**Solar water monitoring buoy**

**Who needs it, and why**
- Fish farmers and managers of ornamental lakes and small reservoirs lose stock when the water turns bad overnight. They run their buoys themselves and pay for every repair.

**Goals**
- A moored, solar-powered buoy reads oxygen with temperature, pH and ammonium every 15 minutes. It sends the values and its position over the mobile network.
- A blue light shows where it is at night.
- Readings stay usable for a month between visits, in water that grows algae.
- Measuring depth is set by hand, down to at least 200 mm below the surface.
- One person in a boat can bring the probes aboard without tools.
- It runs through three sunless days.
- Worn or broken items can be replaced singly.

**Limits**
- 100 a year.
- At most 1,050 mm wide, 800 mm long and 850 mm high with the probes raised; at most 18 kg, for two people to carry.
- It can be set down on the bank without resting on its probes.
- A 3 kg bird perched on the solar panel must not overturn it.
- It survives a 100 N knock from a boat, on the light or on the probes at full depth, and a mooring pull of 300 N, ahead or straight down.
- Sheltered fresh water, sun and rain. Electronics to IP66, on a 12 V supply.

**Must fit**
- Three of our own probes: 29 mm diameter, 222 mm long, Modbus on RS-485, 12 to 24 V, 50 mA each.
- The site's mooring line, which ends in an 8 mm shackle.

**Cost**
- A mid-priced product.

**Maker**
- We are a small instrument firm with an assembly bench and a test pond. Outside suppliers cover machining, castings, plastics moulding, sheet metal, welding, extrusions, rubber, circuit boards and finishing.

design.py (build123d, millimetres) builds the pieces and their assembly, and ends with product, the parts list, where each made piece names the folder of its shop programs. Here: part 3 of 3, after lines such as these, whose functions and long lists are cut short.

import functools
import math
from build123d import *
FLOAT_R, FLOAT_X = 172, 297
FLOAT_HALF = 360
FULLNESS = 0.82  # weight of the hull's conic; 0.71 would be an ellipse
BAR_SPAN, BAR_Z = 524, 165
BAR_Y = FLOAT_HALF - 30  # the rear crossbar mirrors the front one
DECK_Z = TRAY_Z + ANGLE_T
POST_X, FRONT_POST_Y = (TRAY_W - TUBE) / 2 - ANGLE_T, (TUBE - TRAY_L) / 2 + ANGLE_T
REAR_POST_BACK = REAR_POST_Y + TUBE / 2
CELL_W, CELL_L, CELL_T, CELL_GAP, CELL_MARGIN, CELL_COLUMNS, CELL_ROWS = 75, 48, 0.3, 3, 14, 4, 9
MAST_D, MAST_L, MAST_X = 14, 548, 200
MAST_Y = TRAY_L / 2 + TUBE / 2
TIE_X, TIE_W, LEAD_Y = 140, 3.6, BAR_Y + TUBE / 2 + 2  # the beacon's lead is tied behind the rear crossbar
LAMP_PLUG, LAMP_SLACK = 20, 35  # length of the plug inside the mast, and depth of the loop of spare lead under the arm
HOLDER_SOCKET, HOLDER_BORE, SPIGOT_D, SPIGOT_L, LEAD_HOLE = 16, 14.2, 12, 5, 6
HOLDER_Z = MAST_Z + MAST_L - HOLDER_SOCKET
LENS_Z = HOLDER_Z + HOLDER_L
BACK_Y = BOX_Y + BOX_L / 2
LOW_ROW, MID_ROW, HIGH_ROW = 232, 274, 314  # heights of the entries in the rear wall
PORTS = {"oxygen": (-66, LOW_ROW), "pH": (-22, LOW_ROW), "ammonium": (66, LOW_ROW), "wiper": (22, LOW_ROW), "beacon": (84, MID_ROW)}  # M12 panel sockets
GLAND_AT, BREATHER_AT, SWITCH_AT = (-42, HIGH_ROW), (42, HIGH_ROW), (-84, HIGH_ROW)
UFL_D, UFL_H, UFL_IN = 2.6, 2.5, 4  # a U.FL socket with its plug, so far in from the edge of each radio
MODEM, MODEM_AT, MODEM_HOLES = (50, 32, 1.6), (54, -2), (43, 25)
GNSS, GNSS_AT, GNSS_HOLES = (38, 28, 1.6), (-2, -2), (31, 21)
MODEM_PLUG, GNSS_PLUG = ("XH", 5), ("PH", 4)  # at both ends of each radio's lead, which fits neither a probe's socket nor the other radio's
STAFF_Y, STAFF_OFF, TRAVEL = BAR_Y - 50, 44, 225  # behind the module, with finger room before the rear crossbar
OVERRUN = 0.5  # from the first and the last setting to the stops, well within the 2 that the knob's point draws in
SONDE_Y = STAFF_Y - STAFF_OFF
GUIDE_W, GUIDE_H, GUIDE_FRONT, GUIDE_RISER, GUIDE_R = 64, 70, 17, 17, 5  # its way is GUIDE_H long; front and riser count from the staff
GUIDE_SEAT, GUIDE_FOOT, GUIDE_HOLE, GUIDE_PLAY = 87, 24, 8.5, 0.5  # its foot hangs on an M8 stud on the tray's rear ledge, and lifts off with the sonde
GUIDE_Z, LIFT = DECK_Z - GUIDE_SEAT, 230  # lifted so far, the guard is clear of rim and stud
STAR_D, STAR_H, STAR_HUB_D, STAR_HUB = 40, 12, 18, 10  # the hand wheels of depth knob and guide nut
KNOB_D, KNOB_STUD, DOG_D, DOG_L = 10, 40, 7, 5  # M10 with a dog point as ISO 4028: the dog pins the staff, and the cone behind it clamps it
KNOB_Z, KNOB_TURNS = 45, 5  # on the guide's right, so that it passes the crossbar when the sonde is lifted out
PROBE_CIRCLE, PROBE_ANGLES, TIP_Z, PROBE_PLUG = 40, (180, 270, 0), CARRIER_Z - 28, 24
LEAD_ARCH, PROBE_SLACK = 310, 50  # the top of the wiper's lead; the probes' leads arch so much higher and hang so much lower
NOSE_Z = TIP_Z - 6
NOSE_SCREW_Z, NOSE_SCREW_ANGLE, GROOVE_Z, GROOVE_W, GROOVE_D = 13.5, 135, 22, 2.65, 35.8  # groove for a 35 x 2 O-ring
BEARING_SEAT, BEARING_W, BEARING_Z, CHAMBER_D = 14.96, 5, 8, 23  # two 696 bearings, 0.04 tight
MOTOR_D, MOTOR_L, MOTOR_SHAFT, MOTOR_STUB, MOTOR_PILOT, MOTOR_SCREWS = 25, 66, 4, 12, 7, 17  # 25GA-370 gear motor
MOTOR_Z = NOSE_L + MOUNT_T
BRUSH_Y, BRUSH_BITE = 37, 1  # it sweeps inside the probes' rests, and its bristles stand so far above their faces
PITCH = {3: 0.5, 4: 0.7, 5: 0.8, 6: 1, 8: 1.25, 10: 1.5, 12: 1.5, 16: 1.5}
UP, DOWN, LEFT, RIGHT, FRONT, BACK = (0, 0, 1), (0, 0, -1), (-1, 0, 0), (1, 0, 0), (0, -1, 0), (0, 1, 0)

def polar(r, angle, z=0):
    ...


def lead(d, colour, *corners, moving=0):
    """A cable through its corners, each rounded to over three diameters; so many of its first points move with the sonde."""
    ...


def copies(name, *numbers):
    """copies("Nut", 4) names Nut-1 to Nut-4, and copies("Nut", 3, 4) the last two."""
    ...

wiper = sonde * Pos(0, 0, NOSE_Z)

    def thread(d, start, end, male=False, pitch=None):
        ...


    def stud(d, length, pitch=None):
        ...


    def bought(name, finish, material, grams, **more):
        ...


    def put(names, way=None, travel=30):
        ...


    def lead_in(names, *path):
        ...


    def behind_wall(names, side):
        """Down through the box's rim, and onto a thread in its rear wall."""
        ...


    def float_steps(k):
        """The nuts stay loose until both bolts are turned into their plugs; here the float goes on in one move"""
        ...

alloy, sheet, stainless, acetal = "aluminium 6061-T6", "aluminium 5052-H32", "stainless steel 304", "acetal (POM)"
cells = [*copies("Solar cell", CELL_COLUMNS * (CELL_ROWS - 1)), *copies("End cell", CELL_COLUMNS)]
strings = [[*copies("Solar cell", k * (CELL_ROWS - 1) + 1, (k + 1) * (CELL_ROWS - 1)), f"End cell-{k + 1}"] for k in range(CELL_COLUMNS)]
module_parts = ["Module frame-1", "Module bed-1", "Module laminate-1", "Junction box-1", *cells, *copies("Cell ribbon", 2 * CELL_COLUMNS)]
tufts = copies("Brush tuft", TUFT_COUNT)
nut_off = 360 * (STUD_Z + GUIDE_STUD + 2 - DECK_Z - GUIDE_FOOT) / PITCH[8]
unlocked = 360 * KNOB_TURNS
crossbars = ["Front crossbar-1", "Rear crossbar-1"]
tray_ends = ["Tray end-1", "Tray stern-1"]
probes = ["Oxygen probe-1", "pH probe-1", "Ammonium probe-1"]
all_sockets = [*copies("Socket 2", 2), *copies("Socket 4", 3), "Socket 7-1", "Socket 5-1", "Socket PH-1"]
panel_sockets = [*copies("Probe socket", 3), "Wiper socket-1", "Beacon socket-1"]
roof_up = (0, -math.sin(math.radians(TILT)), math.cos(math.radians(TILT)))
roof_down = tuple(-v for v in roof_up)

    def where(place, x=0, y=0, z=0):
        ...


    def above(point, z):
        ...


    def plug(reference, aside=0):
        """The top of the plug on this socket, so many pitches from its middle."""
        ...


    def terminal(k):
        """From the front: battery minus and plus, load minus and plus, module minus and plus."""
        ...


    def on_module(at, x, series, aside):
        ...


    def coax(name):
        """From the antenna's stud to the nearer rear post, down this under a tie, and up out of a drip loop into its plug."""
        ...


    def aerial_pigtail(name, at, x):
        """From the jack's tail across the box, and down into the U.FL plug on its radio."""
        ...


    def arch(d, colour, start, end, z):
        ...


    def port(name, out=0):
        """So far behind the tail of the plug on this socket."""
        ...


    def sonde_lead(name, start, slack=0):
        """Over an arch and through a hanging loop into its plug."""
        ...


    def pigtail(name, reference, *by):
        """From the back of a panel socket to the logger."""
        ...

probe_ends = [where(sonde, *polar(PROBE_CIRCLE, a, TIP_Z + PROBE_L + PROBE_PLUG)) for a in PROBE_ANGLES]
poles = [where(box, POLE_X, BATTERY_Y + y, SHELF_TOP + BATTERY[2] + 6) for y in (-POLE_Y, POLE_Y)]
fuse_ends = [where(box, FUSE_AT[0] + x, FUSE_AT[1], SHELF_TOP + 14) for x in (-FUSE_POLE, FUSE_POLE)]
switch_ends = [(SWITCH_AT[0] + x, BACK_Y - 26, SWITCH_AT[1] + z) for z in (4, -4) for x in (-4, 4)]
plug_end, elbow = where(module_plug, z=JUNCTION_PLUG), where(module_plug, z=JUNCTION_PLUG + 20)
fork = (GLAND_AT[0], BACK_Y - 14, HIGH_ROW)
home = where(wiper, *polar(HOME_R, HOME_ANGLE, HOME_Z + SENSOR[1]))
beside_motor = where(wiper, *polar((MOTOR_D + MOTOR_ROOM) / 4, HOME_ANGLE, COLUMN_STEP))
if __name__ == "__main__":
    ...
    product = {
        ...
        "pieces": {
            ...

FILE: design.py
            "Shaft seal": bought("shaft seal 6 x 16 x 5 NBR, stainless spring", "black rubber", "rubber NBR", 1),
            "O-ring": {"bought": "ORING 35x2", "material": "rubber EPDM"},
            "Gland O-ring": {"bought": "ORING 12x1.5", "material": "rubber EPDM"},
            "Lamp O-ring": {"bought": "ORING 14x1.5", "material": "rubber EPDM"},
            "Lamp plug": bought("in-line plug and socket 1.25 mm pitch, 2 poles, 1 A, in a silicone sleeve 8 x 20", "white rubber", "silicone", 1),
            "Wiper gland": bought("cable gland M12 x 1.5 IP68 with flange, stainless, for 3 to 6.5 cable", "stainless steel", stainless, 22, threads=stud(12, 8)),
            "Home sensor": bought("moulded reed sensor 3 x 9 with leads, normally open, 0.25 A", "black plastic", "PA6", 0.3),
            "Sensor sleeve": bought("silicone sleeving 1.4 x 3.3, 24 long", "white rubber", "silicone", 0.2),
            "Home magnet": bought("disc magnet 6 x 3, samarium cobalt", "steel", "samarium cobalt", 0.7),
            "Depth knob": bought("star knob screw M10 x 40 with dog point, stainless", "black plastic", stainless, 48, threads=stud(KNOB_D, KNOB_STUD - DOG_L - (KNOB_D - DOG_D) / 2)),
            "Guide nut": bought("star knob nut M8 with a through thread, stainless hub", "black plastic", stainless, 30, threads=[thread(8, (0, 0, 0), (0, 0, STAR_HUB + STAR_H))]),
            "Mooring eye": bought("oblong pad eye 8 mm, 80 x 26, stainless", "stainless steel", "stainless steel 316", 85),
            "Gland washer": bought("sealing washer 12 x 16 x 1.2", "black rubber", "rubber EPDM", 0.1),
            "Gland": {"bought": "GLAND M12", "finish": "black plastic"},
            "Breather": bought("membrane vent M12 x 1.5 IP67 with its O-ring", "black plastic", "PA6", 3, threads=stud(12, 8)),
            "Desiccant": bought("self-adhesive silica gel pack 20 g", "white plastic", "silica gel", 20),
            "Grommet": bought("grommet 4 x 8 x 2", "black rubber", "rubber EPDM", 0.3),
            "Vent plug": bought("spin-weld plug 8 mm", "#f2b705 plastic", "HDPE", 0.6),
            "Fin washer": bought("wide washer 8.4 x 30 x 1.5, stainless", "stainless steel", stainless, 8),
            "Spacer": bought("nylon spacer 6.2 x 10 x 6", "white plastic", "PA6", 0.3),
            "Box spacer": bought("spacer 5.3 x 10 x 3, stainless", "stainless steel", stainless, 1.3),
            "Stud": bought("weld stud M4 x 15, AlMg3", "aluminium", "aluminium", 0.5, threads=[thread(4, (0, 0, 1), (0, 0, 15), True)]),
            "Cable tie": bought("cable tie 3.6 x 140, UV proof", "black plastic", "PA6", 0.6, flexible=True),
            "Probe screw": {"bought": "ISO4762 M6x20", "material": "PA6", "finish": "white plastic"},  # nylon, so that it doesn't dent the probe
            "Eye screw": {"bought": "ISO7380 M6x35", "material": "stainless steel 316", "finish": "blackened steel"},
            # screws that run in metal without a nylon-insert nut are set with threadlocker, which also seals the float bolts in the crossbars and the lamp's screw in the mast; the guide's stud is of class A4-80
            **{name: {"bought": size, "material": "stainless steel 316", "finish": "stainless steel"} for name, size in {
                "Float bolt": "ISO4017 M8x65", "Washer M8": "ISO7089 M8", "Float nut": "ISO7040 M8", "Module bolt": "ISO4017 M6x16", "Washer M6": "ISO7089 M6",
                "Brace screw": "ISO4762 M5x30", "Clamp screw": "ISO4762 M4x12", "Lamp screw": "ISO7380 M3x6", "Lid screw": "ISO7380 M4x6", "Lid standoff": "STANDOFF M4x4", "Box screw": "ISO4762 M5x12", "Washer M5": "ISO7089 M5",
                "Lock nut": "ISO4035 M12x1.5", "Plate nut": "ISO10511 M4", "Clinch nut M3": "CLINCH M3", "Clinch nut M4": "CLINCH M4", "Clinch nut M5": "CLINCH M5", "Standoff": "STANDOFF M3x8",
                "Strap screw": "ISO4762 M4x8", "Unit screw": "ISO4762 M3x8", "Board screw": "ISO7380 M3x6", "Guide stud": "ISO4017 M8x60", "Eye nut": "ISO7040 M6",
                "Brace nut": "ISO7040 M5", "Staff screw": "ISO4762 M5x16", "Cross bolt": "ISO4762 M6x80", "Cross nut": "ISO7040 M6",
                "Guard screw": "ISO4762 M4x12", "Nose screw": "ISO7380 M3x10", "Motor screw": "ISO4762 M3x6",
                "Mount screw": "ISO4762 M3x8", "Coupling screw": "ISO4026 M3x4", "Arm screw": "ISO4762 M3x20", "Arm nut": "ISO10511 M3"}.items()},
        },
        "bodies": {
            "frame": ["Front crossbar-1"],
            "hand nut": ["Guide nut-1"],
            "guide": ["Staff guide-1"],
            "knob": ["Depth knob-1"],
            "sonde": ["Staff-1", "Staff handle-1", "Probe holder-1", "Staff screw-1", "Cross bolt-1", "Cross nut-1", *copies("Washer M6", 5, 6),
                      *probes, *copies("Probe screw", 3), *copies("Probe rest", 3), "Gland O-ring-1", "Home sensor-1", "Sensor sleeve-1",
                      "Guard flange-1", "Guard shell-1", "Guard floor-1", *copies("Guard screw", 4), "Wiper housing-1", "Wiper gland-1", "Wiper nose-1", "O-ring-1", *copies("Nose screw", 2),
                      "Shaft seal-1", *copies("Bearing outer", 2), "Snap ring-1", "Motor plate-1", "Wiper motor-1", *copies("Motor screw", 2), *copies("Mount screw", 2)],
            "arm": ["Motor output-1", "Wiper shaft-1", "Coupling screw-1", *copies("Bearing inner", 2), "Wiper arm-1", *copies("Arm screw", 2), *copies("Arm nut", 2), "Brush back-1", *tufts, "Home magnet-1"],
        },
        "joins": [
            # frame, box, staff and guard are TIG welded, the box all round
            *[[f"Bar plug-{k + 1}", crossbars[k % 2], "weld"] for k in range(4)],
            *[[end, bar, "weld"] for end, bar in zip(tray_ends, crossbars)],
            *[[f"Tray side-{i}", end, "weld"] for i in (1, 2) for end in tray_ends],
            *[[f"{name} post-{i}", f"Panel rail-{k}", "weld"] for k, name in ((1, "Front"), (2, "Rear")) for i in (1, 2)],
            *[[f"Front post-{i}", "Tray end-1", "weld"] for i in (1, 2)],
            *[[f"{name} post-{i}", f"Tray side-{i}", "weld"] for name in ("Front", "Rear") for i in (1, 2)],
            ["Mast arm-1", "Tray stern-1", "weld"], ["Mast brace-1", "Rear post-2", "weld"], ["Antenna arm-1", "Rear post-1", "weld"],
            ["Arm gusset-1", "Mast arm-1", "weld"], ["Arm gusset-1", "Rear crossbar-1", "weld"],
            ["Stud sleeve-1", "Rear crossbar-1", "weld"],
            *[[part, "Mooring bar-1", "weld"] for part in copies("Bar sleeve", 2) + copies("Tray side", 2)],
            *[[wall, plate, "weld"] for wall in ("Front wall-1", "Rear wall-1") for plate in ("Box floor-1", "Box rim-1")],
            ["Front wall-1", "Rear wall-1", "weld"],
            *[["Guard shell-1", part, "weld"] for part in ["Guard flange-1", "Guard floor-1", *copies("Probe rest", 3)]],
            ["Staff handle-1", "Staff-1", "weld"],
            *[[f"Vent plug-{k}", f"Float-{k}", "weld"] for k in (1, 2)],  # spin welded
            *[[part, "Box rim-1", "press"] for part in copies("Lid standoff", 12)],
            *[[part, "Box floor-1", "weld"] for part in copies("Stud", 4)],  # by capacitor discharge
            *[[part, "Module frame-1", "crimp"] for part in copies("Module nut", 4)],
            *[[part, "Box floor-1", "press"] for part in copies("Clinch nut M5", 4)],
            *[[part, "Mounting plate-1", "press"] for part in copies("Clinch nut M4", 2) + copies("Clinch nut M3", 4) + copies("Standoff", 12)],
            *[[part, "Logger board-1", "solder"] for part in all_sockets],
            *[[part, "Module laminate-1", "glue"] for part in ["Module bed-1", "Junction box-1", *cells]], ["Module bed-1", "Module frame-1", "glue"],
            *[[f"Cell ribbon-{k + 1}", cell, "solder"] for k in range(2 * CELL_COLUMNS) for cell in strings[k // 2]],
            ["Fuse-1", "Fuse holder-1", "press"],  # the holder's spring contacts grip its blades
            *[[pad, "Battery strap-1", "glue"] for pad in copies("Battery pad", 2)], ["Desiccant-1", "Front wall-1", "glue"],
            *[[tie, tube, "tie"] for tie, tube in zip(copies("Cable tie", 3), ["Rear crossbar-1", *copies("Rear post", 2)])],
            ["Mast clamp-1", "Mast-1", "clamp"], ["Lamp plug-1", "Mast-1", "press"], ["Beacon LED-1", "Lamp holder-1", "glue"], ["Lens-1", "Lamp holder-1", "glue"],
            *[[part, "Wiper nose-1", "press"] for part in ["Shaft seal-1", "Sensor sleeve-1", *copies("Bearing outer", 2)]],
            *[[part, "Wiper shaft-1", "press"] for part in copies("Bearing inner", 2)],
            ["Snap ring-1", "Wiper nose-1", "snap"],
            ["Home magnet-1", "Wiper arm-1", "press"],
            *[[tuft, "Brush back-1", "press"] for tuft in tufts],  # as bought: each tuft is driven into its hole with a staple
        ],
        "joints": [
            # for cleaning and calibration the hand nut comes off, and sonde and guide are drawn straight up by the handle, between module and crossbar
            {"name": "release", "type": "screw", "on": "frame", "moves": "hand nut", "at": [0, BAR_Y, DECK_Z + GUIDE_FOOT], "axis": list(UP), "pitch": PITCH[8], "range": [0, nut_off], "comes_out": True},
            {"name": "lift", "type": "slide", "on": "frame", "moves": "guide", "at": [0, BAR_Y, DECK_Z], "axis": list(UP), "range": [0, LIFT], "after": {"release": nut_off},
             "holds_by": ["Guide nut-1", "Staff guide-1"], "comes_out": True},
            {"name": "lock", "type": "screw", "on": "guide", "moves": "knob", "at": [GUIDE_W / 2, STAFF_Y, GUIDE_Z + KNOB_Z], "axis": list(RIGHT), "pitch": PITCH[KNOB_D],
             "range": [0, 360 * KNOB_STUD / PITCH[KNOB_D]], "comes_out": True},
            {"name": "depth", "type": "slide", "on": "guide", "moves": "sonde", "at": [0, STAFF_Y, GUIDE_Z + GUIDE_H / 2], "axis": list(DOWN), "range": [-OVERRUN, TRAVEL + OVERRUN],
             "after": {"lock": unlocked}, "holds_by": ["Depth knob-1", "Staff-1"], "lifted": True},
            {"name": "wiper", "type": "hinge", "on": "sonde", "moves": "arm", "at": [0, SONDE_Y, NOSE_Z + BEARING_Z + BEARING_W], "axis": list(UP)},
        ],
        "stops": [{"joint": "release", "at": 0, "between": ["Guide nut-1", "Staff guide-1"]}, {"joint": "lift", "at": 0, "between": ["Staff guide-1", "Tray stern-1"]},
                  {"joint": "lock", "at": 0, "between": ["Depth knob-1", "Staff-1"]}, {"joint": "depth", "at": -OVERRUN, "between": ["Probe holder-1", "Staff guide-1"]},
                  {"joint": "depth", "at": TRAVEL + OVERRUN, "between": ["Staff handle-1", "Staff guide-1"]}],
        "drives": [{"joint": "wiper", "by": ["Wiper motor-1", "Motor output-1"], "rated": 0.4, "peak": 1, "speed": 180, "brake": False}],
        "bends": [[tuft, name] for tuft in tufts for name in probes],
        "tools": [{"on": "Brush back-1", "at": [0, SONDE_Y + BRUSH_Y, TIP_Z], "payload_kg": 0.3}],  # a fouled brush's drag of 3 N, as a payload
        # on the bank it rocks on its keels, which are conics with this radius at their lowest point
        "rocks": {"axis": list(RIGHT), "centre": [0, 0, round(2 * (FULLNESS * FLOAT_HALF) ** 2 / FLOAT_R)], "range": [-4, 4]},
        # Supply: module, 18 V 1.1 A -> main switch, pole 2 -> charge controller; battery, 12 V -> 5 A fuse -> main switch, pole 1 -> charge controller; its load output, 12 V 1.5 A at most -> J1.
        # The main switch breaks both sources at once, and so stops logger and wiper. If the fuse blows in sunlight, the logger's inlet bears the module's 24 V, and probes and wiper stay off above 16 V.
        # Rails on the logger board: 12 V for the wiper (0.9 A stalled) and the beacon (20 mA); 15 V 0.2 A, switched, for the probes; 5 V 1 A, switched, for the modem; 3.3 V 0.25 A for logic and, switched, for GNSS.
        # Probes: RS-485 transceiver with the bus biased to 0.27 V and clamped by a TVS array, J2 to J4, four cores each. Wiper motor, encoder and home sensor: DRV8871 and three inputs, J5, seven cores. Beacon: MOSFET, J6, two cores.
        # These five leads end in keyed M12 plugs outside the box; the sockets inside come with their pigtails. The wiper parks by counting on from the home sensor.
        # Modem: J7, five cores. GNSS receiver: J8, four cores. The logger powers each only while it is needed, and restarts a hung one that way. A U.FL pigtail leads from each to a sealed SMA jack in the wall.
        # The antennas' leads end there in SMA plugs, which pass the M12 nuts and holes. The module's lead passes the gland, and ends in ferrules.
        # The sonde's leads reach its lowest setting, and let it be lifted out over the stern while plugged in; no fixed lead passes under them; here their loops stand with the frame
        "cables": [
            *[sonde_lead(name, end, PROBE_SLACK) for name, end in zip(("oxygen", "pH", "ammonium"), probe_ends)],
            sonde_lead("wiper", where(wiper, z=MOTOR_Z + MOTOR_L)),
            lead(1.4, "grey plastic", home, above(home, beside_motor[2] - 5), beside_motor, above(beside_motor, NOSE_Z + MOTOR_Z + MOTOR_L - 8), moving=6),
            pigtail("oxygen", "J2", (-20, BACK_Y - 42, LOW_ROW + 16)), pigtail("pH", "J3"), pigtail("ammonium", "J4", (52, BACK_Y - 50, LOW_ROW + 16)), pigtail("wiper", "J5"), pigtail("beacon", "J6"),
            lead(5, "black rubber", plug_end, elbow, above(elbow, HIGH_ROW), (fork[0], elbow[1], HIGH_ROW), fork),
            lead(2, "red plastic", fork, (fork[0], BACK_Y - 40, HIGH_ROW), (switch_ends[3][0], BACK_Y - 40, switch_ends[3][2]), switch_ends[3]),
            lead(2, "red plastic", switch_ends[2], (switch_ends[2][0], terminal(5)[1], switch_ends[2][2]), above(terminal(5), MID_ROW + 12), terminal(5)),
            lead(2, "black plastic", fork, (fork[0], BACK_Y - 24, HIGH_ROW), (fork[0] + 12, terminal(4)[1], HIGH_ROW - 10), above(terminal(4), MID_ROW - 10), terminal(4)),
            arch(2.4, "red plastic", poles[1], fuse_ends[0], 304),
            lead(2.4, "red plastic", fuse_ends[1], above(fuse_ends[1], switch_ends[0][2]), (switch_ends[0][0], BACK_Y - 90, switch_ends[0][2]), switch_ends[0]),
            lead(2.4, "red plastic", switch_ends[1], (switch_ends[1][0], BACK_Y - 56, switch_ends[1][2]), above(terminal(1), switch_ends[1][2]), terminal(1)),
            arch(2.4, "black plastic", poles[0], terminal(0), 328),
            arch(1.6, "black plastic", terminal(2), plug("J1", -0.5), 222),
            arch(1.6, "red plastic", terminal(3), plug("J1", 0.5), 222),
            *[arch(1.3, f"{colour} plastic", plug(reference, k - (poles - 1) / 2), on_module(at, x, series, k - (poles - 1) / 2), 216 + 3 * k)
              for reference, (series, poles), at, x, colours in (("J7", MODEM_PLUG, MODEM_AT, MODEM[0] / 2 - 4, ("black", "green", "white", "red", "black")),
                                                                 ("J8", GNSS_PLUG, GNSS_AT, 4 - GNSS[0] / 2, ("black", "red", "green", "white")))
              for k, colour in enumerate(colours)],
            coax("GNSS"), coax("LTE"), aerial_pigtail("GNSS", GNSS_AT, GNSS[0] / 2 - UFL_IN), aerial_pigtail("LTE", MODEM_AT, UFL_IN - MODEM[0] / 2),
            lead(2, "black plastic", (MAST_X, MAST_Y, LENS_Z + SPIGOT_L - 6), (MAST_X, MAST_Y, HOLDER_Z)),
            lead(3.5, "black rubber", (MAST_X, MAST_Y, HOLDER_Z - LAMP_PLUG), (MAST_X, MAST_Y, BAR_Z - LAMP_SLACK), (TIE_X + 30, LEAD_Y, BAR_Z - LAMP_SLACK), (TIE_X + 30, LEAD_Y, BAR_Z), (PORTS["beacon"][0], LEAD_Y, BAR_Z), (PORTS["beacon"][0], LEAD_Y, 220),
                 (POST_X, BAR_Y - 40, 220), (POST_X, REAR_POST_BACK + 50, 220), port("beacon", 30), port("beacon")),
        ],
        "order": [
            put(crossbars), put("Stud sleeve-1", UP), put(copies("Bar plug", 2), LEFT), put(copies("Bar plug", 3, 4), RIGHT), put(tray_ends, UP), put(copies("Tray side", 2), UP),
            {"group": "mooring", "steps": [put("Mooring bar-1"), put(copies("Bar sleeve", 2), UP)]}, put("@mooring", UP),
            put(copies("Front post", 2) + copies("Rear post", 2), UP), put(copies("Panel rail", 2), UP), put(["Mast brace-1", "Antenna arm-1", "Mast arm-1"], BACK), put("Arm gusset-1", UP),
            put(copies("Eye screw", 2), UP, 40), put("Mooring eye-1", DOWN), put(copies("Eye nut", 2), DOWN), put("Washer M8-5", DOWN), put("Guide stud-1", DOWN, 70),
            {"group": "box", "steps": [
                # nuts and standoffs are pressed into the flat blanks, before the walls stand in the ram's way
                put("Box floor-1"), put(copies("Clinch nut M5", 4) + copies("Stud", 4), UP), put("Front wall-1", UP), put("Rear wall-1", UP),
                {"group": "rim", "steps": [put("Box rim-1"), put(copies("Lid standoff", 12), DOWN)]}, put("@rim", UP),
                put("Gland washer-1", BACK), put(["Gland-1", "Breather-1", *panel_sockets], BACK),
                *[behind_wall([f"{name}-{k + 1}" for name, places in (("Lock nut", (GLAND_AT, BREATHER_AT)), ("Socket nut", PORTS.values())) for k, (x, _) in enumerate(places) if x * side > 0], side)
                  for side in (-1, 1)], put(copies("Spacer", 4), UP, 170),
                {"group": "electronics", "steps": [
                    put("Mounting plate-1"), put(copies("Clinch nut M4", 2) + copies("Clinch nut M3", 4) + copies("Standoff", 12), DOWN),
                    {"group": "logger", "steps": [put("Logger board-1"), put(all_sockets, UP)]}, put("@logger", UP),
                    put(["Modem-1", "GNSS receiver-1", "Charge controller-1", "Fuse holder-1"], UP), put(copies("Board screw", 12) + copies("Unit screw", 4), UP), put("Battery-1", UP),
                    {"group": "strap", "steps": [put("Battery strap-1"), put(copies("Battery pad", 2), DOWN, 110)]}, put("@strap", UP, 110), put(copies("Strap screw", 2), UP)]},
                put("@electronics", UP, 170), put(copies("Plate nut", 4), UP, 170),
                behind_wall(["Aerial jack-1"], -1), behind_wall(["Aerial jack-2"], 1), put(copies("Aerial nut", 2), BACK), put("Main switch-1", BACK), behind_wall(["Switch nut-1"], -1)]},
            put(copies("Box spacer", 4), UP), put("@box", UP, 220), put(copies("Washer M5", 4), DOWN), put(copies("Box screw", 4), DOWN),
            put(["GNSS antenna-1", "LTE antenna-1"], UP), put(copies("Lock nut", 3, 4), DOWN), lead_in(copies("Aerial plug", 2), (0, 20, 0), (0, 0, 200)),
            # the module's lead goes in while the box is open
            put("Fuse-1", UP, 160), lead_in(["Desiccant-1"], (-12, 0, 0), (0, 0, 90)), put("Gasket-1", UP), put("Lid-1", UP), put(copies("Lid screw", 12), UP),
            {"group": "sonde", "steps": [
                put("Probe holder-1"),
                {"group": "wiper", "steps": [
                    {"group": "spindle", "steps": [put("Wiper shaft-1"), put(["Bearing outer-2", "Bearing inner-2"], DOWN, 40), put(["Bearing outer-1", "Bearing inner-1"], DOWN)]},
                    put("Wiper nose-1"), put("Home sensor-1", UP, 40), put("Sensor sleeve-1", UP), put("@spindle", UP, 60), put("Snap ring-1", UP), put("O-ring-1", UP),
                    {"group": "motor", "steps": [put(["Wiper motor-1", "Motor output-1"]), put("Motor plate-1", DOWN), put(copies("Motor screw", 2), DOWN)]},
                    put("@motor", UP), put(copies("Mount screw", 2), UP, 70), put("Coupling screw-1", RIGHT), put("Shaft seal-1", DOWN)]},
                put("Wiper housing-1", UP, 130), put("Gland O-ring-1", UP), put("Wiper gland-1", UP), put("@wiper", DOWN, 110),
                *[put(f"Nose screw-{k}", polar(1, NOSE_SCREW_ANGLE + 180 * (k - 1)), 80) for k in (1, 2)],
                {"group": "arm", "steps": [put("Wiper arm-1"), put(["Brush back-1", *tufts, "Home magnet-1"], UP)]}, put("@arm", DOWN), put(copies("Arm screw", 2), RIGHT), put(copies("Arm nut", 2), LEFT),
                {"group": "guard", "steps": [put("Guard shell-1"), *[put(f"Probe rest-{k + 1}", polar(-1, a)) for k, a in enumerate(PROBE_ANGLES)], put("Guard flange-1", UP), put("Guard floor-1", DOWN)]},
                put("@guard", DOWN, 110), put(copies("Guard screw", 4), DOWN, 120),
                # each probe is pushed down onto its rest, and its screw only keeps it from lifting
                put(probes, UP, 120), *[put(f"Probe screw-{k + 1}", polar(1, a)) for k, a in enumerate(PROBE_ANGLES)],
                {"group": "staff", "steps": [put("Staff-1"), put("Staff handle-1", UP), put("Staff guide-1", DOWN, 140), put("Depth knob-1", RIGHT, 50)]},
                put("@staff", UP, 240), put("Staff screw-1", BACK, 70),
                put("Washer M6-5", LEFT, 50), put("Cross bolt-1", LEFT, 90), put("Washer M6-6", RIGHT, 50), put("Cross nut-1", RIGHT, 50)]},
            put("Grommet-1", UP), put("Mast clamp-1", UP), put(copies("Brace screw", 2), UP, 40), put(copies("Brace nut", 2), DOWN),
            {"group": "beacon", "steps": [                put("Mast-1"), put("Lamp plug-1", UP, 40),
                {"group": "lamp", "steps": [put("Lamp holder-1"), put("Lamp O-ring-1", DOWN), put("Beacon LED-1", UP), put("Lens-1", UP)]},
                put("@lamp", UP), put("Lamp screw-1", FRONT)]}, put("@beacon", UP, 220), put("Clamp screw-1", FRONT),
            {"put": copies("Cable tie", 3), "in_place": "tied"},
            lead_in(["Beacon plug-1"], (0, 30, 0), (0, 0, 200)),
            {"group": "module", "steps": [put(module_parts), put(copies("Module nut", 4), roof_down), lead_in(["Module plug-1"], (-14, 0, 0), (0, 0, -40))]},
            put("@module", roof_up, 40),
            *[lead_in(copies(name, k, k + 1), Vector(roof_down) * 25, (100 * side, 0, 0)) for name in ("Washer M6", "Module bolt") for k, side in ((1, -1), (3, 1))],
            *float_steps(1), *float_steps(2),
            # the sonde goes in last, as it does afloat
            put("@sonde", UP, 400), put("Guide nut-1", UP), lead_in([*copies("Probe plug", 3), "Wiper plug-1"], (0, 20, 0), (0, 0, -250)),
        ],
        "show": [
            {"light": True, "seconds": 0.2}, {"move": {"rock": 3}, "seconds": 0.4}, {"move": {"rock": -3}, "seconds": 0.6}, {"move": {"rock": 0}, "seconds": 0.4},
            {"move": {"lock": unlocked}, "seconds": 0.6}, {"move": {"depth": TRAVEL}, "seconds": 1.2}, {"move": {"lock": 0}, "seconds": 0.6},
            {"move": {"wiper": 360}, "seconds": 2, "steady": True}, {"light": False, "seconds": 0.2}, {"light": True, "seconds": 0.2},
        ],
        "spec": {
            "size": [938, None, 770], "volts": 12, "ip": 66,
            "grams": 14000,
            "loads": [{"on": "Lamp holder-1", "newtons": 100, "way": list(BACK)}, {"on": "Guard shell-1", "newtons": 100, "way": list(FRONT)},  # knocks from a boat
                      *[{"on": "Mooring eye-1", "newtons": 300, "way": list(way)} for way in (FRONT, DOWN)]],
        },
    }
